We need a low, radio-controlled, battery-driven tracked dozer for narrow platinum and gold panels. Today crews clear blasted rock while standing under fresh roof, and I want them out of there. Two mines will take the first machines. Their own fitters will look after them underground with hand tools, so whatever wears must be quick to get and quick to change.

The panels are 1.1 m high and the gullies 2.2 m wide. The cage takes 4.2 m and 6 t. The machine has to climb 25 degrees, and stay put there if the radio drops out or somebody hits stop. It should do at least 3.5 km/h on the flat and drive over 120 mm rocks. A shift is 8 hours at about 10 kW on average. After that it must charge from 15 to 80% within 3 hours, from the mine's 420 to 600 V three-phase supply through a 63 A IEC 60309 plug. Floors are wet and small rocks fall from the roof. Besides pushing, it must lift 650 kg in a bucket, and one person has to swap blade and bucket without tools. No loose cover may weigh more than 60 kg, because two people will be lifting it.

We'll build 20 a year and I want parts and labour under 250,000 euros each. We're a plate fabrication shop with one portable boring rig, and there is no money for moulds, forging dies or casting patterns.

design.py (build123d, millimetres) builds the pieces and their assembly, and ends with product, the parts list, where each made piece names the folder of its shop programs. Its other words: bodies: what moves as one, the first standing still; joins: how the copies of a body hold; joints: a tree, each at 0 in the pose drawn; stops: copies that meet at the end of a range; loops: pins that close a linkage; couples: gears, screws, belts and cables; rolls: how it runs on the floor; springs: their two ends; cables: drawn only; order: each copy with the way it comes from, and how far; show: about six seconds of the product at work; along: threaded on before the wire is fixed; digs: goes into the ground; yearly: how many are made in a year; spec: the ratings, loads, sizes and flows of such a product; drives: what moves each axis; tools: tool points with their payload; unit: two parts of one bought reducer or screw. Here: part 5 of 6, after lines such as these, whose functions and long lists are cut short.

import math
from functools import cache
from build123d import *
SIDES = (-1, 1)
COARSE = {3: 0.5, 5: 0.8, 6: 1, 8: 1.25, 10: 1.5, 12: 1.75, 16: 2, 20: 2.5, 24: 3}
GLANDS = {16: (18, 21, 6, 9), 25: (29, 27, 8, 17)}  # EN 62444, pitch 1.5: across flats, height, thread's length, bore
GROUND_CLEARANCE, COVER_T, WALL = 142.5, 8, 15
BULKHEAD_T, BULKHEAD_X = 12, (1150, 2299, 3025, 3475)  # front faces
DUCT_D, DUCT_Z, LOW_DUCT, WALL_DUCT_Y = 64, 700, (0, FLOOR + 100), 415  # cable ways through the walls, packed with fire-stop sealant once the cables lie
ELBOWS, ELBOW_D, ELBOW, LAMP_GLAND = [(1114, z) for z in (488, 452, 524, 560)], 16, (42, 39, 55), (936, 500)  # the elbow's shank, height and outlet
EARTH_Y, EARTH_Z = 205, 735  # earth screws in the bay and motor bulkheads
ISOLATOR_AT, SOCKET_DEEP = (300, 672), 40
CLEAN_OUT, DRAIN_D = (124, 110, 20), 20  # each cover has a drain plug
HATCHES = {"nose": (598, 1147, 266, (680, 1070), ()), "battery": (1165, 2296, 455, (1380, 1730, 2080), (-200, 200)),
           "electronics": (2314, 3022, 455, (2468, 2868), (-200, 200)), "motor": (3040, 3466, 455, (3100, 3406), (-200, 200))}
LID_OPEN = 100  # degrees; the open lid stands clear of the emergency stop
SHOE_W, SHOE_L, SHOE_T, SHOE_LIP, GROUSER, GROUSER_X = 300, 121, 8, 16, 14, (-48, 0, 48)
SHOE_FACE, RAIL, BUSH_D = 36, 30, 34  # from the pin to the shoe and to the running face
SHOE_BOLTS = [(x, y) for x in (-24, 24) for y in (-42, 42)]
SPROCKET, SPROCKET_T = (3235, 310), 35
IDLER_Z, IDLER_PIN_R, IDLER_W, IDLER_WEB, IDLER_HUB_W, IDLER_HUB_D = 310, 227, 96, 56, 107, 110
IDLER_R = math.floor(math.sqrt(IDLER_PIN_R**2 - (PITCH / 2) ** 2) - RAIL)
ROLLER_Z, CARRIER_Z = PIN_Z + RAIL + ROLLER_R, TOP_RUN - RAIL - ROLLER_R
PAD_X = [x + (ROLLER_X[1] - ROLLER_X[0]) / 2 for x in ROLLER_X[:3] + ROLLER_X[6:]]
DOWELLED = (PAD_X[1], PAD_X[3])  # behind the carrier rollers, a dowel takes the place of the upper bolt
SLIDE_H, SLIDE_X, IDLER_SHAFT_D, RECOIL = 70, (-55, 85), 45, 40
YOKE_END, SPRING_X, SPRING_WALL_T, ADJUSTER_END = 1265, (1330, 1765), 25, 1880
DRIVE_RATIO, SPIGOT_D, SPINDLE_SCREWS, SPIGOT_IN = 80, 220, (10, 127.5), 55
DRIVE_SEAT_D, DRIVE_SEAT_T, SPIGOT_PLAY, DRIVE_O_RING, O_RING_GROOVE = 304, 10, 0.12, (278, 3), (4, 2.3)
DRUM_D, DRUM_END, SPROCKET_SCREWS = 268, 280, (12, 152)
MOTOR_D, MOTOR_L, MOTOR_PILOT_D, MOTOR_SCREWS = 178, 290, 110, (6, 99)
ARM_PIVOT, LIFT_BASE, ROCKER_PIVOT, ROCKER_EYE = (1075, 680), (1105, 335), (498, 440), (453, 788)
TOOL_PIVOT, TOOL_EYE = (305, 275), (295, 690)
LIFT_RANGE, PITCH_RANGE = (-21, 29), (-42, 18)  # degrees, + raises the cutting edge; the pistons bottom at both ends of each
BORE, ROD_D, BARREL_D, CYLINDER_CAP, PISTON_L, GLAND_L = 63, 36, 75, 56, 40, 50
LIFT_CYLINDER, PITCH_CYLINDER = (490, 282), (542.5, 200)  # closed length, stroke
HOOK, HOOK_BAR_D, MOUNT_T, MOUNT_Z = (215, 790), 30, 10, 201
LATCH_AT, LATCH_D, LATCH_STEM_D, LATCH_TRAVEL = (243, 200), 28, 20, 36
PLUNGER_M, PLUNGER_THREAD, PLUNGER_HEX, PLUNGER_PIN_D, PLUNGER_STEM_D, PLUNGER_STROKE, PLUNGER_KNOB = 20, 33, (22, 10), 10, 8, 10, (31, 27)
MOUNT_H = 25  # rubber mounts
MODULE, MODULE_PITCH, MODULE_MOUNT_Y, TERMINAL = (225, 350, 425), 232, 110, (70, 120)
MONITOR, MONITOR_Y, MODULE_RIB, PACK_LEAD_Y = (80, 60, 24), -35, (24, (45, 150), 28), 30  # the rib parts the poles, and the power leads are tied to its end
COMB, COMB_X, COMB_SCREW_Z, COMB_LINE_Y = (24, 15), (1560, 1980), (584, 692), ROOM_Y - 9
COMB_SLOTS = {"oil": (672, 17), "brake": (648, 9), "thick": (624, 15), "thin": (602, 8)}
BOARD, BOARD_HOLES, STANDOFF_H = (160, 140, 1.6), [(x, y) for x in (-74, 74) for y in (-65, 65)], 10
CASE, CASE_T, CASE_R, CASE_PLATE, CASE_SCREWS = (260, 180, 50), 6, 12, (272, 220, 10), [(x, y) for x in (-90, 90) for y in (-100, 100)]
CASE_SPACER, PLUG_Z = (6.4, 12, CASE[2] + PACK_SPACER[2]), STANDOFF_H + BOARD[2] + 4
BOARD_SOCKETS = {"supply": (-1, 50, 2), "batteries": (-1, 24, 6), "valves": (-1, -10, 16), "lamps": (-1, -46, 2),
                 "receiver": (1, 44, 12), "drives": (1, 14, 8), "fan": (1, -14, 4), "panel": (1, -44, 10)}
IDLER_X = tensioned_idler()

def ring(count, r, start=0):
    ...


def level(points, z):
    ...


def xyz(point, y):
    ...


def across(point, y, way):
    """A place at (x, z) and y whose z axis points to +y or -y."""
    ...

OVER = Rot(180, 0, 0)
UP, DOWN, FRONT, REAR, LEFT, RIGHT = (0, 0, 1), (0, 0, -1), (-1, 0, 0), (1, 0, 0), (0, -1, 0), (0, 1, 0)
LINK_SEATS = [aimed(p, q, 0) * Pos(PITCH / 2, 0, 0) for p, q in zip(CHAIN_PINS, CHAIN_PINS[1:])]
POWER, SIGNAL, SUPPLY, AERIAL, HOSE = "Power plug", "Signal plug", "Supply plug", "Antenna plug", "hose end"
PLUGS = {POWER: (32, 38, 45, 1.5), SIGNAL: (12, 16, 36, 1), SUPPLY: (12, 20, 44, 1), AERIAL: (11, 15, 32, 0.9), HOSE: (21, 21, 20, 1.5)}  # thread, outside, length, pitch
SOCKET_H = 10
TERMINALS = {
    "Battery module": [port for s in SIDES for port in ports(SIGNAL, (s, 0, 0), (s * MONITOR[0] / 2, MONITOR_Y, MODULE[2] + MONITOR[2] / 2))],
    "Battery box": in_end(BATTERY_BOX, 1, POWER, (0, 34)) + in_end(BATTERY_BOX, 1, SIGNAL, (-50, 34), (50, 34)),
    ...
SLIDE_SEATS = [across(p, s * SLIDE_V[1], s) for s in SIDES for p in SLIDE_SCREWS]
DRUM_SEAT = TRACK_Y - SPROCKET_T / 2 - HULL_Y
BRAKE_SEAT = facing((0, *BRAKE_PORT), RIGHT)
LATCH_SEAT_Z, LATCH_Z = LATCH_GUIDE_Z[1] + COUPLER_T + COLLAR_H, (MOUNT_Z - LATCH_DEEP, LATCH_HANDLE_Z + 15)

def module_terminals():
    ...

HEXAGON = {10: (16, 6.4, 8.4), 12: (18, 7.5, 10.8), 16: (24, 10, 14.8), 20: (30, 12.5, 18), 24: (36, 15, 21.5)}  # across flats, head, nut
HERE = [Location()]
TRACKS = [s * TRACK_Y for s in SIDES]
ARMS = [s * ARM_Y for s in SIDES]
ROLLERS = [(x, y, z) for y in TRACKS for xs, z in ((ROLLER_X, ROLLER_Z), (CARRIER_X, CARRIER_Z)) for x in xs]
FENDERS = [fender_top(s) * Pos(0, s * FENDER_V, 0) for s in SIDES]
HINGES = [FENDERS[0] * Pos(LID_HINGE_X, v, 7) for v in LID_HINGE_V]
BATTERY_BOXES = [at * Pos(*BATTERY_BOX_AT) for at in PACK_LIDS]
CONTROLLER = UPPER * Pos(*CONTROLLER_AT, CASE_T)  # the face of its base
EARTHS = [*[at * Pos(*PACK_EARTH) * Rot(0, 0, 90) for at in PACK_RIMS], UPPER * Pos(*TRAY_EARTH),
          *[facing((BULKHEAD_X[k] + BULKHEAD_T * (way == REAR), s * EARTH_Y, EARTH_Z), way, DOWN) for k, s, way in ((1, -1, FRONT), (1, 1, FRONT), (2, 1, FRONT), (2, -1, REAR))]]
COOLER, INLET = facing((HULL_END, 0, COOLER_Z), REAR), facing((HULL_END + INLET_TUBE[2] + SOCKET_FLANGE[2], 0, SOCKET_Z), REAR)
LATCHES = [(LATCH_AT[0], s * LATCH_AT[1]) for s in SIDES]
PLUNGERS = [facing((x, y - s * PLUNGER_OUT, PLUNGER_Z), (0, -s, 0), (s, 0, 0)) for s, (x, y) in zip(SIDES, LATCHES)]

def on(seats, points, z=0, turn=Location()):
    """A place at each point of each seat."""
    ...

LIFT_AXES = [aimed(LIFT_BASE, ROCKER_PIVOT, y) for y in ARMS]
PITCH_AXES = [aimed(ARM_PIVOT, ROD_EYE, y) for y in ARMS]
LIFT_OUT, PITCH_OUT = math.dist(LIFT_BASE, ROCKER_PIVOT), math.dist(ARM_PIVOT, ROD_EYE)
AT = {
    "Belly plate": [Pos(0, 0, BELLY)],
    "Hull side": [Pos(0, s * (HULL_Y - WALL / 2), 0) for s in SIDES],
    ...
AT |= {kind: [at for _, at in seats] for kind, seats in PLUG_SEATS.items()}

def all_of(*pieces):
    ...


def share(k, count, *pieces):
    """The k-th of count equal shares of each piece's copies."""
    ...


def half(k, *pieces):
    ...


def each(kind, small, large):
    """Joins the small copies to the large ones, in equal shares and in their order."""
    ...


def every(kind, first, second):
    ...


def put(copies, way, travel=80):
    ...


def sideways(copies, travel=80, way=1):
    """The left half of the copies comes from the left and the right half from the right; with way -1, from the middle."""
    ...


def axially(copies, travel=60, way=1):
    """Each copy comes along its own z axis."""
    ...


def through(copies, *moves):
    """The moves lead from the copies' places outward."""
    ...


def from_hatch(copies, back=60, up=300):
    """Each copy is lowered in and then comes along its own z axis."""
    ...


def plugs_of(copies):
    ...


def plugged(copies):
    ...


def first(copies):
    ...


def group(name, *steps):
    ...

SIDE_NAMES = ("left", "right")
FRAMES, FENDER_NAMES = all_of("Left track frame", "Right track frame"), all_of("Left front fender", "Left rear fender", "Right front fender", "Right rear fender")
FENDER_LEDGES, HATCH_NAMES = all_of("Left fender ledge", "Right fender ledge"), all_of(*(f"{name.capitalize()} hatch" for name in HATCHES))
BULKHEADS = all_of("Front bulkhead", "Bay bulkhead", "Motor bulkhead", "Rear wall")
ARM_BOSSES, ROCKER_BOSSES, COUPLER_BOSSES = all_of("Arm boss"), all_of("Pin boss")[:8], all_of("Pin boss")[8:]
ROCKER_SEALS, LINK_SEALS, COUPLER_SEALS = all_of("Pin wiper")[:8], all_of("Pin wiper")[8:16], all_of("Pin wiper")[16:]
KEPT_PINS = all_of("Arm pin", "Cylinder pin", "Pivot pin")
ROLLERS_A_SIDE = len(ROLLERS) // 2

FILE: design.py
def front_steps():
    steps = []
    for k, side in enumerate(SIDE_NAMES):
        steps += put(half(k, "Lift cylinder barrel", "Lift cylinder rod"), FRONT, 500)
    for k, pin in enumerate(KEPT_PINS):
        steps += group(f"pin {k + 1}", first([pin]), axially(share(k, 8, "Pin keeper")), axially([f"Grease nipple-{k + 1}", *all_of("Pin plug")[k:k + 1]]))

    def pins(*numbers):
        return [step for k in numbers for step in (*put([f"@pin {k + 1}"], (0, SIDES[k % 2], 0), 220), *axially(share(k, 8, "Keeper bolt")))]

    def link_pins(*numbers):
        def from_side(k, piece, y):
            return through(share(k, 6, piece), (0, y, 0), (120, 0, 60), (0, 0, 400))

        return [step for k in numbers for step in (*from_side(k, "Link pin", -120), *from_side(k, "Pin peg", -20), *from_side(k, "Pin shim", 20), *from_side(k, "Circlip", 20),
                                                    *axially([f"Grease nipple-{k + 9}"], 30))]

    def plate(name, k, *bosses):
        return group(f"{name.lower()} {k + 1}", first(share(k, 4, name)), *(axially(b) for b in bosses))

    for k, s in enumerate(SIDES):
        steps += through([f"@pin {k + 3}"], (0, -260 * s, 0), (-60, 0, 0), (0, 0, 600)) + from_hatch(share(k + 2, 8, "Keeper bolt"), 80, 500)
    for k, side in enumerate(SIDE_NAMES):
        for j in (2 * k, 2 * k + 1):
            steps += plate("Arm plate", j, ARM_BOSSES[2 * j:2 * j + 2], share(j, 4, "Arm hub"))
            steps += plate("Rocker plate", j, ROCKER_BOSSES[2 * j:2 * j + 2], [f"Bush boss-{j + 1}"])
            steps += plate("Coupler lug", j, COUPLER_BOSSES[j:j + 1], [f"Bush boss-{j + 5}"])
        steps += group(f"{side} arm", first([f"@arm plate {2 * k + 1}"]), put(half(k, "Arm top", "Arm web"), RIGHT, 130), put([f"@arm plate {2 * k + 2}"], RIGHT))
        steps += group(f"{side} rocker", first([f"@rocker plate {2 * k + 1}"]), put(half(k, "Rocker spacer"), RIGHT), put([f"@rocker plate {2 * k + 2}"], RIGHT),
                       axially(share(k, 4, "Pivot bush"), 30), axially(ROCKER_SEALS[4 * k:4 * k + 4], 10),
                       put(half(k, "Pitch cylinder barrel", "Pitch cylinder rod"), REAR, 120), link_pins(k))
        steps += group(f"{side} link", first(half(k, "Pitch link")), axially(half(k, "Link bush")), axially(LINK_SEALS[4 * k:4 * k + 4], 10), axially([f"Grease nipple-{k + 15}"], 30))
    steps += group("arms", first(["@left arm"]), put(half(0, "Arm doubler"), RIGHT), put("Torque tube", RIGHT), put(half(1, "Arm doubler"), RIGHT), put(["@right arm"], RIGHT),
                   sideways(half(0, "Cable conduit"), 40, -1), axially("Hub bush", 50, -1), axially("Hub wiper", 10),
                   *(through([f"@{side} rocker"], Plane(PITCH_AXES[0]).x_dir * 200, (-700, 0, 0)) for side in SIDE_NAMES))
    steps += put(["@arms"], FRONT, 800) + through("Arm shim", (-30, 0, 30), (0, 0, 150)) + pins(0, 1, 4, 5)
    steps += group("coupler", first("Coupler plate"), put("Hook bar", UP), put(all_of("Coupler rib", "Latch rib", "Latch guide"), REAR), put(all_of("Plunger lug", "Latch rest"), REAR), put(half(1, "Cable conduit"), REAR),
                   *(put([f"@coupler lug {j + 1}"], REAR, 150) for j in range(4)), put("Lug sleeve", REAR, 100), axially(half(1, "Pivot bush"), 30), axially(COUPLER_SEALS, 10))
    return steps + put(["@coupler"], FRONT, 200) + pins(6, 7) + put(["@left link"], UP, 200) + put(["@right link"], UP, 200) + link_pins(2, 3, 4, 5)


def track_steps(k):
    side, out, steps, rollers = SIDE_NAMES[k], (0, SIDES[k], 0), [], []
    inward, lifted = (0, -100 * SIDES[k], 0), (0, 0, 700)
    for n in range(k * ROLLERS_A_SIDE, (k + 1) * ROLLERS_A_SIDE):
        rollers += put(share(n, len(ROLLERS), "Roller", "Roller shaft"), DOWN if ROLLERS[n][2] == ROLLER_Z else UP, 180) + axially(share(n, len(ROLLERS), "Roller screw"))
    steps += group(f"{side} recoil unit", first(half(k, "Idler yoke")), put(half(k, "Yoke pad"), REAR), put(half(k, "Track adjuster"), REAR), axially(half(k, "Yoke bolt")),
                   put(half(k, "Recoil spring"), REAR, 600), put(half(k, "Idler", "Idler shaft"), FRONT, 300), axially(half(k, "Idler pin"), 100),
                   axially(half(k, "Slide plate")), axially(half(k, "Slide screw")))
    for n in (2 * k, 2 * k + 1):
        steps += group(f"chain guide {n + 1}", first(share(n, 4, "Chain guide")), put(share(n, 4, "Guide strip"), DOWN))
    steps += group(f"{side} track frame", first(FRAMES[k:k + 1]), put(half(k, "Spring wall"), DOWN, 200), put(half(k, "Window rim"), DOWN, 220),
                   put(half(k, "Frame end"), REAR), put(half(k, "Idler guide"), FRONT, 270),
                   put(half(k, "Roller rail"), DOWN), put(half(k, "Guide bracket"), DOWN), put(half(k, "Roller guard"), DOWN), sideways(half(k, "Guard gusset")), put(half(k, "Guard tie"), DOWN),
                   put(half(k, "Carrier pad"), UP), put(half(k, "Loop bumper"), out), axially(half(k, "Frame pad")),
                   put([f"@{side} recoil unit"], FRONT, 1020), put(half(k, "Recoil nut"), REAR, 130), rollers,
                   *(put([f"@chain guide {2 * k + n}"], DOWN, 130) for n in (1, 2)), axially(half(k, "Guide bolt")), put(half(k, "Guard strip"), DOWN), axially(half(k, "Strip screw")))
    return [*steps, *axially(half(k, "Frame dowel")), *put([f"@{side} track frame"], out, 100), *axially(half(k, "Frame spacer"), 300), *axially(half(k, "Frame bolt"), 340),
            *group(f"{side} reducer", first(half(k, "Reducer spindle", "Reducer drum", "Reducer input")), axially(half(k, "Drive O-ring"), 80, -1)),
            *put([f"@{side} reducer"], out, 100), *through(half(k, "Spindle bolt"), inward, lifted),
            *through(half(k, "Brake adapter"), (0, 0, 40), inward, (0, 0, 400)), *axially(half(k, "Sprocket"), 150), *axially(half(k, "Sprocket screw")),
            *through(half(k, "Traction motor", "Traction rotor"), inward, lifted), *plugged(half(k, "Traction motor")),
            *[step for name, (x, z) in zip(half(k, "Motor screw"), ring(MOTOR_SCREWS[0], 30)) for step in through([name], (0, -50 * SIDES[k], 0), (-SIDES[k] * math.copysign(120 - abs(x) * 3.3, x), 0, 0), lifted)],
            {"put": half(k, "Track chain"), "in_place": "wound"},  # laid open round the wheels and closed by its master pin
            *put(half(k, "Track shoe"), out, SHOE_W), *axially(half(k, "Shoe bolt"), 40)]


def fender_steps(k):
    side, out, normal = SIDE_NAMES[k], (0, SIDES[k], 0), tuple(Plane(FENDERS[k]).z_dir)
    ahead = [first(FENDER_NAMES[2 * k:2 * k + 1]), put(share(2 * k, 4, "Fender rib"), DOWN, 130),
             put(half(k, "Front fender rail", "Fender ear"), DOWN, 130), put(half(k, "Fender lip"), DOWN)]
    fitted = [first(FENDER_NAMES[2 * k + 1:2 * k + 2]), axially(FENDER_LEDGES[k:k + 1], 60, -1), axially(("Panel tray", "Radio tray")[k], 60, -1),
              put(share(2 * k + 1, 4, "Fender rib"), DOWN, 130), put(half(k, "Rear fender rail"), DOWN, 130)]
    if k == 0:
        fitted += [axially("Hinge plate"), put("Stop shelf", REAR), axially("Emergency stop button"), axially("Stop button nut"), axially("Beacon"), axially("Beacon screw")]
        units = [*group("operator panel", first("Operator panel"), plugged("Operator panel")), *put(["@operator panel"], normal, 120), *axially(share(0, 3, "Tray screw"), 100)]
    else:
        units = [*axially("Radio receiver", 120), *axially(share(1, 3, "Tray screw"), 100), *through(plugs_of("Radio receiver"), (-110, 0, 0), [120 * v for v in normal]),
                 *axially("Antenna", 120), *axially(share(2, 3, "Tray screw"), 100)]
    return [*group(f"{side} front fender", *ahead), *put([f"@{side} front fender"], out, 100),
            *group(f"{side} rear fender", *fitted), *put([f"@{side} rear fender"], out, 100), *through(half(k, "Fender bolt"), (0, -80 * SIDES[k], 0), (0, 0, 150)), *axially(half(k, "Fender ear bolt"), 40), *units]


def inside_steps():
    low, high = all_of("Charger", "Converter", "Inclinometer"), all_of("Inverter", "Contactor box")
    steps = [*axially("Grommet", 30), *from_hatch("Hose gland"), *from_hatch("Cable gland"),
             *axially(all_of("Charging socket", "Battery isolator")), *axially("Socket screw"), *plugged("Battery isolator"),
             *from_hatch("Buffer battery"), *from_hatch("Buffer screw", 200), *plugged("Buffer battery"),
             *group("coolant pump", first("Coolant pump"), plugged("Coolant pump")), *through(["@coolant pump"], (-60, 0, 0), (0, 0, 350)), *from_hatch("Coolant pump screw", 160),
             *group("pump set", first("Pump motor"), axially("Gear pump"), axially("Pump screw"), plugged("Pump motor")),
             *through(["@pump set"], (0, 0, 10), (0, -30, 0), (0, 0, 700)), *through("Pump foot bolt", (0, 0, 250), (0, -30, 0), (0, 0, 400)),
             *through("Valve block", (-70, 0, 0), (0, 0, 450)), *through(all_of("Wall screw")[:4], (-200, 0, 0), (0, 0, 450)), *plugged("Valve block"),
             *through("Hand pump", (-70, 0, 0), (0, 0, 200)), *through(all_of("Wall screw")[4:8], (-200, 0, 0), (0, 0, 200)), *plugged("Hand pump"),
             *axially("Cooler"), *axially(all_of("Wall screw")[8:]),
             *group("tank", first("Tank base"), put("Tank shell", UP), put("Tank end", FRONT), put("Tank outlet end", REAR), axially("Tank port"), axially("Suction fitting"),
                    axially("Return filter", 170), axially("Filler breather", 100), axially("Filter screw")),
             *through("Lamp distributor", (60, 0, 0), (0, 0, 150)), *through("Distributor screw", (70, 0, 0), (0, 0, 150)), *plugged("Lamp distributor"),
             *put(["@tank"], UP, 350), *axially("Tank screw"),
             *sideways("Line comb", 60, -1), *axially("Comb screw"), *put(half(0, "Pack cushion"), UP)]
    for k, side in enumerate(SIDE_NAMES):
        steps += group(f"{side} lid", first(half(k, "Battery lid")), put(half(k, "Pack lug"), UP))
        steps += group(f"{side} battery", first(half(k, "Battery case")), sideways(half(k, "Battery case side")), put(half(k, "Pack bar"), DOWN), put(half(k, "Pack flange"), UP),
                       put(half(k, "Battery module"), UP, 480), put(half(k, "Pack foot"), DOWN, 30), plugged(half(k, "Battery module")), put(half(k, "Busbar", "Cable lug", "Pack fuse"), UP),
                       axially(half(k, "Terminal washer")), axially(half(k, "Terminal screw")), put(half(k, "Terminal cover"), UP), axially(half(k, "Terminal cover screw")),
                       put(half(k, "Pack gasket"), UP), axially(half(k, "Pack spacer")), put([f"@{side} lid"], UP), axially(half(k, "Battery lid screw")),
                       put(half(k, "Battery box", "Pack vent"), UP), axially(half(k, "Battery box screw", "Vent screw")), plugged(half(k, "Battery box")))
        steps += put([f"@{side} battery"], UP, 700)
    for copies in (half(1, "Pack cushion"), all_of("Snubber washer"), all_of("Pack screw")):  # between the lid's end and the bulkhead, then past the ledge
        for names, way in ((copies[:4], 1), (copies[4:], -1)):
            steps += through(names, (0, 0, 40), (-25 * way, 0, 0), (0, 0, 220), (40 * way, 0, 0), (0, 0, 120))
    return [*steps, *put("Rubber mount", UP, 700), *axially("Mount screw"),
            *group("lower deck", first("Lower tray"), put(low, UP), axially(all_of("Unit screw")[:12]), plugged(low)), *put(["@lower deck"], UP, 700), *put("Tray post", UP),
            *group("controller cover", first("Controller cover"), put("Controller gasket", DOWN)),
            *group("controller", first("Controller base"), put("Controller case", UP), axially("Controller gland"), axially("Standoff"), put("Controller board", UP), axially("Board screw")),
            *group("upper deck", first("Upper tray"), put(high, UP), axially(all_of("Unit screw")[12:]), plugged(high), put(["@controller"], UP), axially("Controller spacer"),
                   put(["@controller cover"], UP), axially("Controller cover screw", 80)), *put(["@upper deck"], UP, 400), *axially("Post bolt"),
            *from_hatch("Earth lug"), *from_hatch("Earth washer"), *from_hatch("Earth screw")]


def cover_steps():
    steps = []
    for k, name in enumerate(HATCHES):
        extra = [put("Cover ring", DOWN)] if name == "motor" else []
        spacers = [copy for copy, at in zip(all_of("Hatch spacer"), AT["Hatch spacer"]) if HATCHES[name][0] < at.position.X < HATCHES[name][1]]
        steps += [*group(f"{name} hatch", first(HATCH_NAMES[k:k + 1]), put(share(k, 4, "Handle pocket"), DOWN), put(share(k, 4, "Pocket end"), DOWN), *extra, put(share(k, 4, "Handle"), UP)),
                  *put(f"{name.capitalize()} gasket", UP), *put(spacers, UP), *put([f"@{name} hatch"], UP, 130)]
    normal = tuple(Plane(FENDERS[0]).z_dir)
    return [*steps, *axially("Hatch screw"), *put("Round cover", UP), *axially("Round cover screw"),
            *group("beacon guard", first("Beacon base"), axially("Beacon guard"), axially("Beacon cap")), *put(["@beacon guard"], normal),
            *axially(all_of("Beacon blank", "Fender cover", "Radio cover", "Radio window", "Panel lid")), *axially("Cover screw"), *axially("Lid pull"),
            *[step for k in range(2) for step in put(half(k, "Hinge base", "Hinge leaf"), normal)], *axially("Hinge screw"),
            *group("rear guard", first("Rear grille"), put("Rear deck", UP), put("Rear bar", REAR), put("Rear rib", FRONT)), *put(["@rear guard"], REAR, 200),
            *put("Grille shim", FRONT), *axially("Grille washer"), *axially("Grille bolt"),
            *axially("Belly cover"), *axially("Belly cover screw"), *axially("Drain plug"), *put("Nose cap", FRONT, 120), *axially("Nose lamp"), *axially(half(0, "Lamp screw"))]


def blade_steps():
    def from_behind(piece, up, back):
        return [step for k, s in enumerate(SIDES) for step in through(half(k, piece), (0, -60 * s, 0), (back, 0, up), (0, 0, 700))]

    return [*group("blade", first("Mouldboard"), axially("Lamp guard"), put("Blade heel", REAR), put("Blade roof", UP), put("Blade rib", REAR, 150), put("Blade mount", REAR, 150),
                   put("Latch socket", DOWN), put("Mount shelf", UP, 150), sideways("Blade side"), put("Blade wing", FRONT, 300), axially("Cutting edge"),
                   axially(all_of("Left side cutter", "Right side cutter")), axially("Plough bolt"), axially("Plough nut", 30),
                   axially("Blade lamp", 80, -1), axially(half(1, "Lamp screw")), plugged("Blade lamp")),
            {"put": ["@blade"], "turn": {"at": [HOOK[0], 0, HOOK[1]], "axis": [0, 1, 0], "angle": 12}, "from": [-0.3, 0, 0.95], "travel": 300},
            *from_behind("Latch collar", 70, 60), *from_behind("Latch spring", 0, 55.3), *put("Latch bolt", DOWN, 400),
            *from_behind("Latch pin", 70, 60), *from_behind("Latch handle", 0, 60),
            *[step for k, s in enumerate(SIDES) for step in through(half(k, "Plunger body", "Plunger pin"), (0, -45 * s, 0), (0, 0, 90), (0, 60 * s, 0), (60, 0, 0), (0, 0, 700))]]


def joins():
    """Welds are MAG: fillets in corners, and butt welds dressed flush where two faces lie level."""
    hull_sides, nose_sides, wings = all_of("Hull side"), all_of("Nose side"), all_of("Blade wing")
    return [
        *every("weld", "Hull side", BULKHEADS + all_of("Belly plate", "Hatch ledge", "Deck frame")), *every("weld", BULKHEADS, all_of("Belly plate", "Hatch ledge")),
        *every("weld", "Nose side", all_of("Nose plate", "Front bulkhead", "Tank bar", "Hatch ledge", "Deck frame")), *every("weld", "Nose plate", all_of("Belly plate", "Deck frame")),
        *each("weld", "Pivot boss", hull_sides + nose_sides), *each("weld", "Cylinder boss", hull_sides + nose_sides), *each("weld", "Type plate", hull_sides), *each("weld", "Deck frame", "Hatch ledge"),
        *each("weld", "Vent stub", hull_sides), *every("weld", "Inlet tube", all_of("Rear wall", "Inlet flange")), *every("weld", all_of("Rear deck", "Rear bar", "Rear rib"), "Rear grille"),
        *each("weld", "Handle pocket", HATCH_NAMES), *each("weld", "Pocket end", "Handle pocket"), *each("weld", "Pocket end", HATCH_NAMES),
        *each("weld", "Handle", "Handle pocket"), *each("weld", "Cover ring", "Motor hatch"),
        *every("glue", [f"{name.capitalize()} gasket-1" for name in HATCHES], "Hatch ledge"), *each("glue", "Pack gasket", "Pack flange"), *each("glue", "Controller gasket", "Controller cover"),  # self-adhesive
        *each("weld", "Fender rib", FENDER_NAMES), *[j for piece in ("Front fender rail", "Fender ear", "Fender lip") for j in each("weld", piece, FENDER_NAMES[::2])],
        *[j for piece in ("Rear fender rail", FENDER_LEDGES) for j in each("weld", piece, FENDER_NAMES[1::2])],
        *each("weld", "Fender rib", half(0, "Front fender rail", "Rear fender rail") + half(1, "Front fender rail", "Rear fender rail")), *each("weld", "Fender lip", "Fender ear"), *each("weld", all_of("Panel tray", "Radio tray"), FENDER_LEDGES),
        ["Stop shelf-1", "Fender rib-4", "weld"], *every("weld", "Beacon guard", all_of("Beacon base", "Beacon cap")), *each("snap", "Lid pull", "Panel lid"), *each("weld", "Hinge plate", "Left fender ledge"),
        *[j for piece in ("Roller rail", "Carrier pad", "Frame pad", "Frame end", "Spring wall", "Window rim", "Idler guide", "Loop bumper", "Guide bracket") for j in each("weld", piece, FRAMES)],
        *each("weld", "Roller guard", "Roller rail"), *each("weld", "Guard gusset", "Roller guard"), *each("weld", "Guide strip", "Chain guide"),
        *[j for k in (0, 1) for j in each("weld", "Guard tie", all_of("Roller guard")[k::2])], *each("weld", "Hull pad", hull_sides), *each("weld", "Drive seat", hull_sides),
        *each("press", "Frame dowel", [name for name, x in zip(all_of("Hull pad"), 2 * PAD_X) if x in DOWELLED]),
        *each("press", "Idler pin", "Idler shaft"), *each("press", "Idler pin", "Idler yoke"), *each("weld", "Yoke pad", "Idler yoke"),
        *[j for piece in ("Arm top", "Arm web") for j in each("weld", "Arm plate", piece)], *each("weld", "Arm hub", "Arm plate"), *each("weld", ARM_BOSSES, "Arm plate"),
        *each("weld", all_of("Arm plate")[1:3], "Arm doubler"), *each("weld", "Arm doubler", "Torque tube"), *each("press", "Hub bush", "Arm hub"),
        *each("weld", ROCKER_BOSSES, "Rocker plate"), *each("weld", "Rocker plate", "Rocker spacer"), *each("weld", COUPLER_BOSSES, "Coupler lug"),
        *each("weld", "Bush boss", all_of("Rocker plate", "Coupler lug")), *each("press", "Pivot bush", "Bush boss"), *each("press", "Link bush", "Pitch link"),
        *each("press", "Hub wiper", "Arm hub"), *each("press", ROCKER_SEALS, half(0, "Bush boss")), *each("press", COUPLER_SEALS, half(1, "Bush boss")), *each("press", LINK_SEALS, "Pitch link"),
        *each("press", "Pin peg", "Link pin"), *each("press", "Pin peg", [ROCKER_BOSSES[k] for k in (0, 4, 1, 5)] + COUPLER_BOSSES[::2]),
        *each("weld", "Pin keeper", KEPT_PINS), *each("snap", "Circlip", "Link pin"),
        *every("weld", all_of("Hook bar", "Coupler lug", "Coupler rib", "Latch rib", "Latch guide"), "Coupler plate"), *each("press", "Latch handle", "Latch bolt"), *each("press", "Latch pin", "Latch bolt"),
        *every("weld", all_of("Latch rest", "Plunger lug"), "Latch rib"), *each("weld", "Plunger lug", "Coupler plate"), *each("weld", "Coupler lug", "Lug sleeve"), *each("weld", "Cable conduit", all_of("Arm plate")[1:3] + all_of("Latch rib", "Coupler rib")),
        *every("weld", all_of("Blade side", "Blade rib"), all_of("Mouldboard", "Blade roof", "Blade heel")), *every("weld", all_of("Blade roof", "Blade heel", "Blade wing"), "Mouldboard"),
        *every("weld", "Blade rib", all_of("Blade mount", "Mount shelf")), *each("weld", "Mount shelf", "Blade roof"), *each("weld", wings, "Blade side"),
        *each("weld", "Latch socket", "Blade mount"), *each("weld", "Lamp guard", "Mouldboard"),
        *each("weld", "Battery case side", "Battery case"), *each("weld", "Battery case side", "Pack flange"), *each("weld", "Battery case", "Pack flange"), *each("weld", "Pack lug", "Battery lid"),
        *each("weld", "Pack bar", "Battery case"), *[j for k in (0, 1) for j in every("weld", half(k, "Pack bar"), half(k, "Battery case side"))],
        *each("weld", "Pack shelf", BULKHEADS[:2]), *every("weld", "Pack shelf", hull_sides), *each("weld", "Pack post", "Pack shelf"),
        *each("weld", "Controller case", "Controller base"), *each("weld", "Tank base", "Tank shell"), *each("weld", "Tank port", "Tank outlet end"),
        *every("weld", all_of("Tank end", "Tank outlet end"), all_of("Tank base", "Tank shell")),
    ]


def bodies():
    moving = {
        "arms": all_of("Arm plate", "Arm top", "Arm web", "Arm hub", "Hub bush", "Hub wiper", "Arm doubler", "Torque tube", "Pivot pin") + ARM_BOSSES + half(1, "Pin keeper", "Keeper bolt") + all_of("Grease nipple")[4:8]
        + half(0, "Cable conduit"),
        # The latched blade moves with its coupler; with the latches lifted it unhooks
        "blade": all_of("Coupler plate", "Hook bar", "Coupler lug", "Coupler rib", "Latch rib", "Lug sleeve", "Latch guide", "Latch rest", "Plunger lug", "Plunger body", "Latch spring",
                        "Mouldboard", "Blade roof", "Blade heel", "Blade side", "Blade rib", "Blade mount", "Latch socket", "Mount shelf", "Blade wing",
                        "Left side cutter", "Right side cutter", "Cutting edge", "Plough bolt", "Plough nut", "Blade lamp", "Lamp guard")
        + COUPLER_BOSSES + COUPLER_SEALS + half(1, "Bush boss", "Pivot bush", "Cable conduit", "Lamp screw") + plugs_of("Blade lamp")
        + share(2, 3, "Link pin", "Pin peg", "Pin shim", "Circlip") + all_of("Grease nipple")[12:14],
        "panel lid": all_of("Panel lid", "Lid pull", "Hinge leaf") + half(1, "Hinge screw"),
        **{f"roller {n + 1}": share(n, len(ROLLERS), "Roller") for n in range(len(ROLLERS))},
    }
    for k, side in enumerate(SIDE_NAMES):
        moving |= {
            f"{side} sprocket": half(k, "Reducer drum", "Sprocket", "Sprocket screw"), f"{side} rotor": half(k, "Traction rotor", "Reducer input"),
            f"{side} yoke": half(k, "Idler shaft", "Slide plate", "Slide screw", "Idler pin", "Idler yoke", "Yoke pad", "Yoke bolt", "Track adjuster", "Recoil nut"),
            f"{side} idler": half(k, "Idler"), f"{side} link": half(k, "Pitch link", "Link bush") + LINK_SEALS[4 * k:4 * k + 4] + [f"Grease nipple-{k + 15}"],
            f"{side} rocker": half(k, "Rocker plate", "Rocker spacer") + ROCKER_BOSSES[4 * k:4 * k + 4] + ROCKER_SEALS[4 * k:4 * k + 4] + share(k, 4, "Bush boss", "Pivot bush")
            + [f"{piece}-{n + k}" for piece, numbers in (("Link pin", (1, 3)), ("Pin peg", (1, 3)), ("Pin shim", (1, 3)), ("Circlip", (1, 3)), ("Grease nipple", (9, 11))) for n in numbers],
            f"{side} latch": half(k, "Latch bolt", "Latch handle", "Latch collar", "Latch pin"), f"{side} plunger": half(k, "Plunger pin"),
            **{f"{side} {axis.lower()} {end}": half(k, f"{axis} cylinder {end}") for axis in ("Lift", "Pitch") for end in ("barrel", "rod")},
        }
    return {"hull": ["Belly plate-1"], **moving}


def hinge(name, on_body, at, moves=None, axis=RIGHT, **more):
    return {"name": name, "type": "hinge", "on": on_body, "moves": moves or name, "at": list(at), "axis": list(axis), **more}


def slide(name, on_body, at, axis, travel, moves=None, **more):
    return {"name": name, "type": "slide", "on": on_body, "moves": moves or name, "at": list(at), "axis": list(axis), "range": list(travel), **more}


def joints():
    found = [hinge("lift", "hull", xyz(ARM_PIVOT, 0), "arms", range=list(LIFT_RANGE)), hinge("pitch", "arms", xyz(TOOL_PIVOT, 0), "blade", range=list(PITCH_RANGE)),
             hinge("panel lid", "hull", HINGES[0].position, axis=Plane(HINGES[0]).y_dir, range=[0, LID_OPEN], holds_by=["Hinge base-1", "Hinge leaf-1"]),
             *[hinge(f"roller {n + 1}", "hull", at, axis=LEFT) for n, at in enumerate(ROLLERS)]]
    for k, side in enumerate(SIDE_NAMES):
        y, arm = TRACKS[k], ARMS[k]
        found += [hinge(f"{side} track", "hull", xyz(SPROCKET, y), f"{side} sprocket", LEFT), hinge(f"{side} rotor", "hull", xyz(SPROCKET, y / 2), axis=LEFT),
                  slide(f"{side} recoil", "hull", (IDLER_X, y, IDLER_Z), REAR, (0, RECOIL), f"{side} yoke"), hinge(f"{side} idler", f"{side} yoke", (IDLER_X, y, IDLER_Z), axis=LEFT),
                  hinge(f"{side} rocker", "arms", xyz(ROCKER_PIVOT, arm)), hinge(f"{side} link", f"{side} rocker", xyz(ROCKER_EYE, arm)),
                  slide(f"{side} plunger", "blade", PLUNGERS[k].position, (0, -SIDES[k], 0), (0, PLUNGER_STROKE)),
                  slide(f"{side} latch", "blade", (*LATCHES[k], LATCH_SEAT_Z), UP, (0, LATCH_TRAVEL), after={f"{side} plunger": PLUNGER_STROKE})]  # when lifted it also turns a quarter, onto its rest
        for axis, base, line, (closed, stroke), out in (("lift", "hull", LIFT_AXES[k], LIFT_CYLINDER, LIFT_OUT), ("pitch", "arms", PITCH_AXES[k], PITCH_CYLINDER, PITCH_OUT)):
            found += [hinge(f"{side} {axis} barrel", base, line.position),
                      slide(f"{side} {axis} rod", f"{side} {axis} barrel", line.position, Plane(line).x_dir, (closed - out, closed + stroke - out))]
    return found


def made(material, finish, *pieces):
    return {piece: {"folder": piece.lower().replace(" ", "_"), "material": material, "finish": finish} for piece in pieces}


def bought(name, material, finish, grams, threads=()):
    return {"bought": name, "material": material, "finish": finish, "grams": grams, **({"threads": list(threads)} if threads else {})}


def standard(name, *pieces, finish="zinc steel"):
    return {piece: {"bought": name, "finish": finish} for piece in pieces}


def tapped(places, m, depth, male=False, pitch=None):
    """Threads that run down from each place."""
    return [{"male": male, "d": m, "pitch": pitch or COARSE[m], "from": list(at.position), "to": list((at * Pos(0, 0, -depth)).position)} for at in places]


RED, DARK, OLIVE, BLACK, GREY = "#dc3c38 paint", "#2a2c33 paint", "#5e4f28 paint", "black plastic", "grey paint"
S235, S355, HARDOX, ALLOY = "mild steel S235", "structural steel S355", "wear steel 450 HB", "alloy steel 42CrMo4"
REDUCER = "planetary gearbox, track drive 80:1, 7 kN m, on taper roller bearings, with face seal and spring-applied multi-disc brake 110 N m"
PLUNGER = "indexing plunger M20 x 1.5, stainless, hardened pin 10, stroke 10, spring 19 to 45 N"
MOTOR = "permanent-magnet traction motor 353 V 19 kW, 4000 rpm, 45 N m rated, 68 N m peak, liquid-cooled, with resolver and winding thermistor"
LIFT_RAM, PITCH_RAM = (f"hydraulic cylinder {BORE}/{ROD_D} x {c[1]}, closed {c[0]}, bushed and sealed eye ends, 180 bar, with load-holding valve" for c in (LIFT_CYLINDER, PITCH_CYLINDER))
BUSH = "mild steel strip with sintered bronze and POM lining"
SEALED = "oil-filled, with flanged bronze bushes, metal face seals and oil plug"
TRACK_ROLLER, TRACK_IDLER = f"double-flange track roller 110, on its shaft and end collars, {SEALED}", f"front idler {2 * IDLER_R}, on its shaft and slide collars, {SEALED}"
STOP_BUTTON, LID_HINGE = "sealed mushroom stop switch, IP69K, twist release, two break contacts", f"torque hinge 54 x 80, 2 N m, stainless, with stop at {LID_OPEN} degrees"

PIECES = {
    **made(S355, RED, "Hull side", "Nose side", "Front bulkhead", "Bay bulkhead", "Motor bulkhead", "Rear wall", "Hatch ledge", "Deck frame", "Belly plate", "Hull pad", "Drive seat", "Pack shelf", "Pack post",
           "Pivot boss", "Cylinder boss", "Rear deck", "Rear bar", "Rear rib",
           "Arm plate", "Arm doubler", "Arm web", "Arm hub", "Torque tube", "Arm boss", "Pin boss", "Bush boss", "Rocker plate", "Rocker spacer", "Pitch link",
           "Coupler plate", "Hook bar", "Coupler lug", "Coupler rib", "Latch rib", "Lug sleeve", "Latch guide", "Latch rest", "Plunger lug", "Pin keeper",
           "Left front fender", "Left rear fender", "Right front fender", "Right rear fender"),
    **made(S235, RED, "Nose plate", "Nose cap", "Vent stub", "Inlet tube", "Inlet flange", "Type plate", "Tank bar", "Rear grille", "Grille shim", "Arm top", "Cable conduit", "Cover ring", "Round cover", "Front fender rail", "Rear fender rail", "Fender rib", "Fender ear", "Fender lip",
           "Left fender ledge", "Right fender ledge", "Panel tray", "Radio tray", "Fender cover", "Radio cover", "Hinge plate", "Beacon base", "Beacon guard", "Beacon blank", "Stop shelf"),
    **made("aluminium 5052-H32", RED, "Panel lid"),
    **made(HARDOX, RED, "Nose hatch", "Battery hatch", "Electronics hatch", "Motor hatch", "Belly cover"),
    **made(S235, DARK, "Handle pocket", "Pocket end", "Beacon cap", "Window rim"),
    **made(S355, DARK, "Left track frame", "Right track frame", "Roller rail", "Carrier pad", "Frame pad", "Frame end", "Spring wall", "Idler guide", "Loop bumper", "Roller guard", "Guard gusset", "Guard tie", "Guide bracket",
           "Idler yoke", "Yoke pad", "Blade roof", "Blade heel", "Blade mount", "Blade side", "Blade rib", "Mount shelf", "Latch socket"),
    **made(HARDOX, "#4b4a52 paint", "Mouldboard"),
    **made(HARDOX, DARK, "Chain guide", "Guide strip", "Guard strip", "Slide plate", "Lamp guard", "Blade wing", "Left side cutter", "Right side cutter"),
    **made(HARDOX, "#8d8892 paint", "Cutting edge"),
    **made(S235, "light grey paint", "Handle"),
    **made(ALLOY, DARK, "Sprocket"),
    **made(ALLOY, "blackened steel", "Arm pin", "Cylinder pin", "Pivot pin", "Link pin", "Latch bolt", "Latch collar"),
    **made("spring steel", DARK, "Recoil spring", "Latch spring"),
    **made("foam", "black rubber", "Nose gasket", "Battery gasket", "Electronics gasket", "Motor gasket", "Pack gasket", "Controller gasket"),
    **made("acetal (POM)", BLACK, "Radio window", "Line comb"), **made("PC V0", "orange plastic", "Terminal cover"),
    **made(S235, GREY, "Battery case", "Battery case side", "Pack bar", "Pack flange", "Battery lid", "Pack lug", "Lower tray", "Upper tray", "Tray post",
           "Controller base", "Controller case", "Controller cover"),
    **made(S235, "#2f86b5 paint", "Tank base", "Tank shell", "Tank end", "Tank outlet end", "Tank port"),
    **made("copper", "tin", "Busbar"), **made("FR4", "green", "Controller board"),

    "Track chain": bought("track chain 125 pitch, 47 links, 34 bush, greased and sealed, with master pin and M12 shoe nuts", "steel", "blackened steel", 118000,
                          tapped(on(LINK_SEATS, SHOE_BOLTS, -SHOE_FACE, OVER), 12, SHOE_FACE - 14)),
    "Track shoe": bought("triple-grouser track shoe 300 wide, for 125 pitch chain, rolled and hardened", "boron steel", "#765a52 paint", 3950),
    "Roller": bought(TRACK_ROLLER, "steel", OLIVE, 9600),
    "Roller shaft": bought(TRACK_ROLLER, "steel", OLIVE, 2450),
    "Idler": bought(TRACK_IDLER, "steel", OLIVE, 62000),
    "Idler shaft": bought(TRACK_IDLER, "steel", DARK, 8850, tapped(SLIDE_SEATS, 8, 16)),
    "Track adjuster": bought("grease track adjuster, 45 ram, with spring flange, M24 tie rod and valve", "steel", DARK, 19000,
                             tapped(on(HERE, [(0, s * 36) for s in SIDES], 0, OVER), 12, 20) + tapped([Pos(0, 0, ADJUSTER_END - YOKE_END - WALL)], 24, 110, True)),
    "Reducer spindle": bought(REDUCER, "steel", DARK, 42000, tapped(on(HERE, ring(*SPINDLE_SCREWS), DRIVE_SEAT_T, OVER), 16, 28) + tapped(on(HERE, ring(*MOTOR_SCREWS), -SPIGOT_IN, OVER), 10, 24)
                              + tapped([BRAKE_SEAT], 10, 10, pitch=1)),
    "Brake adapter": bought("straight stud fitting ISO 8434-1 6L, M10 x 1, with sealing ring", "steel", "zinc steel", 35, tapped(HERE, 10, 8, True, 1)),

    "Reducer drum": bought(REDUCER, "steel", DARK, 54000, tapped(level(ring(*SPROCKET_SCREWS), DRUM_SEAT), 12, 24)),
    "Reducer input": bought(REDUCER, "steel", "steel", 3500),
    "Traction motor": bought(MOTOR, "aluminium", GREY, 32000),
    "Traction rotor": bought(MOTOR, "steel", "steel", 13000),
    "Lift cylinder barrel": bought(LIFT_RAM, "steel", "#3a3d47 paint", 9200),
    "Lift cylinder rod": bought(LIFT_RAM, "steel, hard chromed", "chrome", 4800),
    "Pitch cylinder barrel": bought(PITCH_RAM, "steel", "#3a3d47 paint", 8400),
    "Pitch cylinder rod": bought(PITCH_RAM, "steel, hard chromed", "chrome", 5200),
    "Battery module": bought("lithium-ion NMC battery module 88.3 V 120 Ah, 24 cells, with cell monitor, thermistors and two bus sockets", "aluminium", "light grey plastic", 76000,
                             tapped(level(module_terminals(), MODULE[2] + 8), 8, 20) + tapped(on(HERE, [(0, s * MODULE_MOUNT_Y) for s in SIDES], 0, OVER), 10, 20)
                             + tapped([Pos(0, TERMINAL[1], MODULE[2] + MODULE_RIB[2])], 5, 12)),
    "Pack fuse": bought("bolt-down traction fuse 500 V DC 200 A, 20 kA", "ceramic", "white plastic", 130),
    "Pack vent": bought("battery vent DN40: breather membrane and burst disc 0.2 bar, with hose spigot", "aluminium", "aluminium", 320),
    "Battery box": bought("battery management and protection unit 353 V, with 125 A fuse, contactor and service plug", "aluminium", "orange plastic", 4500),
    "Charger": bought("on-board charger 22 kW, 420 to 600 V three-phase, liquid-cooled", "aluminium", "aluminium", 24000),
    "Inclinometer": bought("two-axis inclinometer, CAN, 24 V", "aluminium", "aluminium", 250),
    "Converter": bought("DC-DC converter 353 V to 24 V, 1.2 kW", "aluminium", "aluminium", 4500),
    "Buffer battery": bought("buffer battery 24 V 26 Ah, sealed lead-acid (AGM), in a gas-tight case with central degassing spigot and 60 A fuse", "ABS", BLACK, 17000),
    "Battery isolator": bought("lockable battery isolator 24 V 100 A, IP67, with jump-start socket and 30 A outlet fuse", "PA6", "red plastic", 650),
    "Inverter": bought("motor inverter 400 V, 120 A peak, liquid-cooled, CAN, resolver input, two-channel safe torque off", "aluminium", "aluminium", 6000),
    "Contactor box": bought("high-voltage distribution box with two main contactors, fuses, precharge, insulation monitor and an unswitched converter outlet", "aluminium", GREY, 11000),
    "Radio receiver": bought("radio remote receiver 900 MHz, CAN, with two stop relays and TNC antenna socket", "PC", "yellow plastic", 700),
    "Antenna": bought("flush-mount cavity-backed antenna 900 MHz, IP67, with coaxial tail", "ASA", BLACK, 260),
    "Operator panel": bought("operator panel 24 V with display, key switch, buttons and sounder", "PC", BLACK, 1100),
    "Charging socket": bought("charging inlet IEC 60309, 63 A, 3P+E, IP67, with screw cap", "PA6", "red plastic", 750),
    "Beacon": bought("LED beacon 24 V 6 W, low profile", "PC", "white plastic", 250, tapped(on(HERE, [(s * 35, 0) for s in SIDES], 0, OVER), 6, 12)),
    "Blade lamp": bought("LED work lamp 24 V 18 W, IP69K, with M12 socket", "aluminium", BLACK, 680),
    "Nose lamp": bought("LED flat lamp 24 V 12 W, IP69K", "aluminium", "light grey plastic", 300),
    "Emergency stop button": bought(STOP_BUTTON, "PA6", "red plastic", 56, tapped([Pos(0, 0, -0.5)], 22, 12.5, True, 1.5)),
    "Stop button nut": bought(STOP_BUTTON, "PA6", "grey plastic", 4, tapped([Pos(0, 0, 6)], 22, 6, False, 1.5)),
    "Hinge base": bought(LID_HINGE, "stainless steel", "blackened steel", 75),
    "Hinge leaf": bought(LID_HINGE, "stainless steel", "blackened steel", 65),
    "Lid pull": bought("flush pull 52 x 52, snap-in", "PA6", BLACK, 25),
    "Lamp distributor": bought("passive distributor 24 V, one input and four fused M12 outputs", "PA6", BLACK, 180),
    POWER: bought("keyed and shielded power plug M32, 150 A, with interlock contacts", "aluminium", "orange plastic", 110, tapped([Pos(0, 0, SOCKET_H)], 32, SOCKET_H, pitch=1.5)),
    SIGNAL: bought("keyed M12 plug, 4 to 17 poles, IP67", "PA6", BLACK, 14, tapped([Pos(0, 0, SOCKET_H)], 12, SOCKET_H, pitch=1)),
    SUPPLY: bought("T-coded M12 power plug, 12 A, IP67", "PA6", BLACK, 30, tapped([Pos(0, 0, SOCKET_H)], 12, SOCKET_H, pitch=1)),
    AERIAL: bought("TNC plug 50 ohm, IP67", "brass", "nickel-plated", 18, tapped([Pos(0, 0, SOCKET_H)], 11, SOCKET_H, pitch=0.9)),
    "Cable lug": bought("tubular crimp lug 25 mm2, M8", "copper", "tin", 14),
    "Earth lug": bought("tubular crimp lug 16 mm2, M6", "copper", "tin", 12),
    "Terminal washer": bought("conical spring washer DIN 6796 8.4 x 18 x 2, drawn flat", "spring steel", "zinc steel", 3),
    "Earth washer": bought("conical spring washer DIN 6796 6.4 x 14 x 1.5, drawn flat", "spring steel", "zinc steel", 1.4),
    "Hatch spacer": bought("steel spacer 8.4 x 14 x 6", "steel", "zinc steel", 4.6),
    "Pack spacer": bought("steel spacer 6.4 x 12 x 2", "steel", "zinc steel", 1.3),
    "Hose gland": bought("brass cable gland M25 x 1.5, cable 10 to 17 mm, IP68", "brass", "nickel-plated", 73, tapped(HERE, 25, GLANDS[25][2], True, 1.5)),
    **{piece: bought("brass cable gland M16 x 1.5, cable 5 to 9 mm, IP68", "brass", "nickel-plated", 29, tapped(HERE, 16, GLANDS[16][2], True, 1.5)) for piece in ("Cable gland", "Controller gland")},
    "Controller spacer": bought("steel spacer 6.4 x 12 x 52", "steel", "zinc steel", 33),
    "Bulkhead elbow": bought("bulkhead elbow ISO 8434-1 10L, M16 x 1.5, with bonded seal and crimped hose end DN6", "steel", "zinc steel", 190, tapped(HERE, ELBOW_D, ELBOW[0], True, 1.5)),
    "Bulkhead nut": bought("bulkhead lock nut ISO 8434-1 10L, M16 x 1.5", "steel", "zinc steel", 10, tapped([Pos(0, 0, 6)], ELBOW_D, 6, pitch=1.5)),
    "Grommet": bought("rubber grommet 64 x 54 x 12", "rubber", "black rubber", 25),
    "Pack foot": bought("rubber buffer 50 x 25, M10 stud", "steel", "black rubber", 110, tapped([Pos(0, 0, MOUNT_H + 18)], 10, 18, True)),
    "Pack cushion": bought("half of a two-piece centre-bolt rubber mount, 50 x 12, collar 36, bore 20, 70 Shore A", "rubber", "black rubber", 28),
    "Snubber washer": bought("snubbing washer 13 x 50 x 5", "steel", "zinc steel", 72),
    "Rubber mount": bought("anti-vibration mount 50 x 25, M10 stud and M10 socket", "steel", "black rubber", 160,
                           tapped([OVER], 10, 13) + tapped([Pos(0, 0, MOUNT_H + 18)], 10, 18, True)),
    "Pump motor": bought("permanent-magnet pump motor 353 V 11 kW, 2500 rpm, 42 N m, liquid-cooled, IP67, with resolver, bell housing and coupling", "aluminium", GREY, 36000,
                         tapped([across((s * 53, 0), -175, -1) for s in SIDES], 10, 22)),
    "Gear pump": bought("hydraulic gear pump 11 cm3, 210 bar, SAE A", "cast iron", "blackened steel", 4200),
    "Valve block": bought("proportional valve block 24 V, 40 l/min, lift, pitch and brake-release sections, relief valve 180 bar, pressure and temperature sensors, and a through socket for the tow switch", "steel", "zinc steel", 22000),
    "Hand pump": bought("brake-release hand pump 30 bar, with reservoir, and a change-over valve whose position switch has two forced-break contacts", "steel", "zinc steel", 2800),
    "Cooler": bought("combination cooler, oil 2.5 kW and coolant 3.5 kW, with fan 24 V 90 W and finger guard", "aluminium", "black paint", 9500),
    "Coolant pump": bought("coolant pump 24 V 40 W, 12 l/min at 0.7 bar, on a header tank with two returns, pressure cap and a switched outlet for the fan", "PA6", BLACK, 2400),
    "Suction fitting": bought("crimped hose end DN19, M26 x 1.5 male, with sealing ring", "steel", "zinc steel", 160, tapped(HERE, 26, 16, True, 1.5)),
    "Return filter": bought("tank-top return filter 10 micron, 60 l/min", "aluminium", "black paint", 800),
    "Filler breather": bought("filler breather with strainer and dipstick", "steel", "chrome", 300),
    "Hub bush": bought("wrapped composite bush 50 x 55 x 40", BUSH, "bronze", 124),
    "Pivot bush": bought("wrapped composite bush 40 x 44 x 20", BUSH, "bronze", 40),
    "Link bush": bought("wrapped composite bush 40 x 44 x 30, with oil hole", BUSH, "bronze", 59),
    "Hub wiper": bought("pin wiper seal 50 x 55 x 4, for wrapped bushes", "rubber", "black rubber", 1.5),
    "Pin wiper": bought("pin wiper seal 40 x 44 x 4, for wrapped bushes", "rubber", "black rubber", 1),
    "Pin peg": bought("spring pin ISO 8752 6 x 16", "spring steel", "blackened spring steel", 2.4),
    "Pin shim": bought("shim ring DIN 988 40 x 50 x 1", "steel", "blackened steel", 5.5),  # 0.5 to 2 thick, as the welded fork asks
    "Arm shim": bought("hardened pin shim 51 x 90 x 3", "steel", "blackened steel", 102),  # 1 to 6 thick, as the two weldments ask
    "Circlip": bought("shaft circlip DIN 471 40 x 1.75, groove 37.5 x 1.85", "spring steel", "blackened spring steel", 6),
    "Grease nipple": bought("short cone-head lubricator M10 x 1, hardened", "zinc steel", "zinc steel", 7, tapped(HERE, 10, 5.5, True, 1)),
    "Drain plug": bought("taper screw plug DIN 906 M20 x 1.5", "steel", "zinc steel", 20, tapped(HERE, DRAIN_D, 10, True, 1.5)),
    "Pin plug": bought("taper screw plug DIN 906 M10 x 1", "steel", "zinc steel", 3.5, tapped(HERE, 10, 8, True, 1)),
    "Idler pin": bought("spring pin ISO 8752 10 x 65", "spring steel", "blackened spring steel", 25),
    "Frame dowel": bought("spring pin ISO 8752 16 x 36", "spring steel", "blackened spring steel", 34),
    "Frame spacer": bought("hardened steel spacer 17 x 26 x 8", "steel", "blackened steel", 19),
    "Drive O-ring": bought("O-ring 278 x 3, NBR 70", "rubber", "black rubber", 8),
    "Latch pin": bought("spring pin ISO 8752 6 x 40", "spring steel", "blackened spring steel", 6),
    "Latch handle": bought("spring pin ISO 8752 12 x 80", "spring steel", "blackened spring steel", 45),
    "Plunger body": bought(PLUNGER, "stainless steel 304", "stainless steel", 85, tapped(HERE, PLUNGER_M, PLUNGER_THREAD, True, 1.5)),
    "Plunger pin": bought(PLUNGER, "stainless steel 304", BLACK, 42),
    "Recoil nut": bought("prevailing-torque lock nut ISO 7042 M24", "steel", "zinc steel", 115, tapped([Pos(0, 0, HEXAGON[24][2])], 24, HEXAGON[24][2])),
    "Plough bolt": bought("countersunk bolt DIN 7991 M16 x 50, 10.9", "steel", "blackened steel", 90, tapped([Pos(0, 0, -15)], 16, 35, True)),
    "Standoff": bought("brass board pillar M3, 10 high, with 6 mm stud", "brass", "brass", 2.2, tapped(HERE, 3, 6, True) + tapped([Pos(0, 0, STANDOFF_H)], 3, 6)),
    # Terminal and earth screws sit on bare metal under conical washers. All other screws and nuts take sealing thread lock, which also shuts the through-tapped holes.
    **standard("ISO10642 M8x20", "Hatch screw", "Belly cover screw", "Slide screw", finish="blackened steel"),
    **standard("ISO10642 M8x16", "Round cover screw", "Cover screw", finish="blackened steel"),
    **standard("ISO10642 M10x25", "Mount screw"),
    **standard("ISO4017 M12x25", "Shoe bolt"),
    **standard("ISO4017 M12x25", "Keeper bolt", finish="blackened steel"),
    **standard("ISO4017 M12x30", "Grille bolt", "Guide bolt", "Yoke bolt", finish="blackened steel"),
    **standard("ISO7089 M12", "Grille washer", finish="blackened steel"),
    **standard("ISO10642 M8x40", "Strip screw", finish="blackened steel"),
    **standard("ISO4017 M10x25", "Fender bolt", "Fender ear bolt", "Post bolt", "Pump foot bolt", finish="blackened steel"),
    **standard("ISO4762 M16x45", "Frame bolt", finish="blackened steel"),
    **standard("ISO4017 M16x50", "Spindle bolt"),
    **standard("ISO4762 M12x35", "Roller screw", finish="blackened steel"),
    **standard("ISO4762 M12x55", "Sprocket screw"),
    **standard("ISO4762 M12x25", "Pack screw"),
    **standard("ISO4762 M5x35", "Comb screw"),
    **standard("ISO4762 M10x30", "Motor screw", "Pump screw"),
    **standard("ISO4762 M8x20", "Terminal screw", "Tank screw", "Wall screw"),
    **standard("ISO4762 M6x16", "Socket screw", "Beacon screw", "Battery lid screw", "Buffer screw"),
    **standard("ISO4762 M6x20", "Lamp screw", finish="blackened steel"),
    **standard("ISO4762 M6x12", "Unit screw", "Battery box screw", "Vent screw", "Coolant pump screw", "Earth screw"),
    **standard("ISO4762 M5x10", "Tray screw", "Distributor screw", "Filter screw"),
    **standard("ISO10642 M5x10", "Hinge screw", finish="blackened steel"),
    **standard("ISO4762 M3x6", "Board screw"),
    **standard("ISO4762 M6x70", "Controller cover screw"),
    **standard("ISO7380 M5x10", "Terminal cover screw"),
    **standard("ISO4032 M16", "Plough nut", finish="blackened steel"),
}
for unit, sockets in TERMINALS.items():
    for kind, at in sockets:
        if kind != HOSE:
            PIECES[unit].setdefault("threads", []).extend(tapped([at * Pos(0, 0, SOCKET_H)], PLUGS[kind][0], SOCKET_H, True, PLUGS[kind][3]))


# Cables and hoses

def lead(copy, k, out, body="hull"):
    """The end of a unit's k-th plug or hose port, and a corner that lies so far beyond it."""
    piece, _, number = copy.rpartition("-")
    kind, place = TERMINALS[piece][k]
    return [(*(AT[piece][int(number) - 1] * place * Pos(0, 0, PLUGS[kind][2] + z)).position, body) for z in (0, out)]


def board_lead(name):
    way, y, _ = BOARD_SOCKETS[name]
    return [tuple((CONTROLLER * Pos(way * x, y, PLUG_Z)).position) for x in (BOARD[0] / 2, CASE[0] / 2 + GLANDS[16][1] + 27)]


def lug_lead(seat, out):
    return [tuple((seat * Pos(35 + x, 0, 5.5)).position) for x in (0, out)]


def above(corners, z):
    return [*corners, (*corners[-1][:2], z)]


def duct(wall, y, dz=0):
    return BULKHEAD_X[wall] + BULKHEAD_T / 2, y, DUCT_Z + dz


# Where each line leaves the nose (y, z), the x behind the bulkhead at which it turns outward, how high it climbs at the rear, and where it meets the bay bulkhead (y, z)
LANES = {"oil": ((235, 708), 1199, 722, (424, 711)), "brake": ((214, 688), 1192, 702, (434, 698)),
         "thick": ((140, 690), 1200, 684, (422, 689)), "thin": ((157, 711), 1180, 664, (414, 679))}


def lane(side, name):
    """Rearward through the battery bay, round the end of a pack and along the wall, 25 or more from the lids, so that the packs lift out past it."""
    (y, z), x, high, (out, end) = LANES[name]
    low, wall = COMB_SLOTS[name][0], side * COMB_LINE_Y
    dip = [(x, side * (y + 35), low + 30)] if name == "thin" else []
    return [(x, side * y, z), *dip, (x, wall, low), (COMB_X[1] + 190, wall, low), (BULKHEAD_X[1] - 70, wall, high), (BULKHEAD_X[1] - 18, side * out, end)]


def cable(d, finish, start, corners, end, r=0):
    """From one lead to another; each corner is (x, y, z), on the hull unless a body follows, and is rounded to r, or to 3.4 d."""
    way = [(Vector(c[:3]), c[3] if len(c) > 3 else "hull") for c in (*start, *corners, *end[::-1])]
    runs = [(q - p).normalized() for (p, _), (q, _) in zip(way, way[1:])]
    points = [(*way[0], runs[0])]
    for (p, body), a, b in zip(way[1:], runs, runs[1:]):
        back = max((r or 3.4 * d) * math.tan(math.radians(a.get_angle(b)) / 2), d / 2)
        points += [(p - a * back, body, a), (p + b * back, body, b)]
    return {"d": d, "finish": finish, "through": [[body, [round(v, 1) for v in p], [round(v, 3) for v in run]] for p, body, run in (*points, (*way[-1], runs[-1]))]}


def ends(seat, *points):
    return [tuple((seat * Pos(*p)).position) for p in points]


ORANGE, LEAD, RUBBER, EARTH, COOLANT, TUBE = "orange rubber", "grey rubber", "black rubber", "green rubber", "blue rubber", "zinc steel"


def pack_cables(k):
    """The two power leads, and the bus from the battery box through the four cell monitors; the outermost plugs close it."""
    modules, box = half(k, "Battery module"), BATTERY_BOXES[k]
    found = [cable(5, LEAD, lead(a, 1, 0)[:1], [], lead(b, 0, 0)[:1]) for a, b in zip(modules, modules[1:3])]
    for lug, s, module in zip(AT["Cable lug"][2 * k:], SIDES, modules[2:]):
        monitor = [corner[:3] for corner in above(lead(module, s < 0, 22), box.position.Z)]
        found += [cable(9, ORANGE, lug_lead(lug, TERMINAL[1] - PACK_LEAD_Y - 35), [], ends(box, (s * 15, PACK_LEAD_Y, 0), (s * 15, PACK_LEAD_Y, -31))),
                  cable(5, LEAD, monitor[:1], monitor[1:2], monitor[2:])]
    return found


def power_cables():
    box, found = "Contactor box-1", []
    for k, s in enumerate(SIDES):
        pack, inverter, motor = (f"{piece}-{k + 1}" for piece in ("Battery box", "Inverter", "Traction motor"))
        found += [cable(18, ORANGE, lead(pack, 0, 22), [(2265, s * 140, DUCT_Z), (2370, s * 140, DUCT_Z)], lead(box, k, 64)),
                  cable(18, ORANGE, lead(box, 2 + k, 64), [], lead(inverter, 0, 84)),
                  cable(18, ORANGE, lead(inverter, 1, 68), [duct(2, s * 270, -4), (3100, s * 270, DUCT_Z - 4)], lead(motor, 0, 215)),
                  cable(6, LEAD, lead(inverter, 2, 98), [duct(2, s * 270, 16), (3120, s * 270, DUCT_Z + 22)], lead(motor, 1, 252)), *pack_cables(k)]
    return [*found, cable(14, ORANGE, lead(box, 4, 60), [], lead("Inverter-3", 0, 80)),
            cable(14, ORANGE, lead("Inverter-3", 1, 62), [(2362, *LANES["thick"][3]), *lane(1, "thick")[::-1], (1100, *LANES["thick"][0])], lead("Pump motor-1", 0, 262)),
            cable(6, LEAD, lead("Inverter-3", 2, 52), [(2440, 330, 668), (2385, *LANES["thin"][3]), *lane(1, "thin")[::-1], (1100, *LANES["thin"][0])], lead("Pump motor-1", 1, 292)),
            cable(16, ORANGE, lead(box, 5, 113)[:1], [], lead("Charger-1", 0, 159)),
            cable(10, ORANGE, lead(box, 6, 153), [(2430, 45, 430)], lead("Converter-1", 0, 45)),
            cable(18, ORANGE, lead("Charger-1", 1, 62), [(2995, -128, DUCT_Z + 9), (3190, -128, DUCT_Z + 22), (3330, -20, DUCT_Z + 22)], ends(INLET, (8, 4, -SOCKET_DEEP), (8, 4, -150))),
            cable(6, EARTH, lug_lead(EARTHS[6], 30), [(3130, -EARTH_Y, 660), (3340, -110, 660)], ends(INLET, (-15, -15, -SOCKET_DEEP), (-15, -15, -150))),
            *[cable(6, EARTH, lug_lead(EARTHS[k], out), way, lug_lead(EARTHS[k + 3], 41)) for k, out, way in ((0, 48, []), (1, 42, []), (2, 34, [(3019, 140, 590)]))],
            cable(8, RUBBER, lead("Converter-1", 1, 110), [(2440, -15, 435), (2440, -15, DUCT_Z), (3080, -15, DUCT_Z), (3290, -75, 685)], lead("Buffer battery-1", 0, 33)),
            cable(8, RUBBER, lead("Buffer battery-1", 1, 33), [(3290, 150, 540), (3370, 320, 600)], lead("Battery isolator-1", 1, 32)),
            cable(8, RUBBER, lead("Battery isolator-1", 0, 32), [(3250, 100, 674), (3080, 1, DUCT_Z), (2340, 1, DUCT_Z), (2340, 1, CONTROLLER.position.Z + PLUG_Z)], board_lead("supply"))]
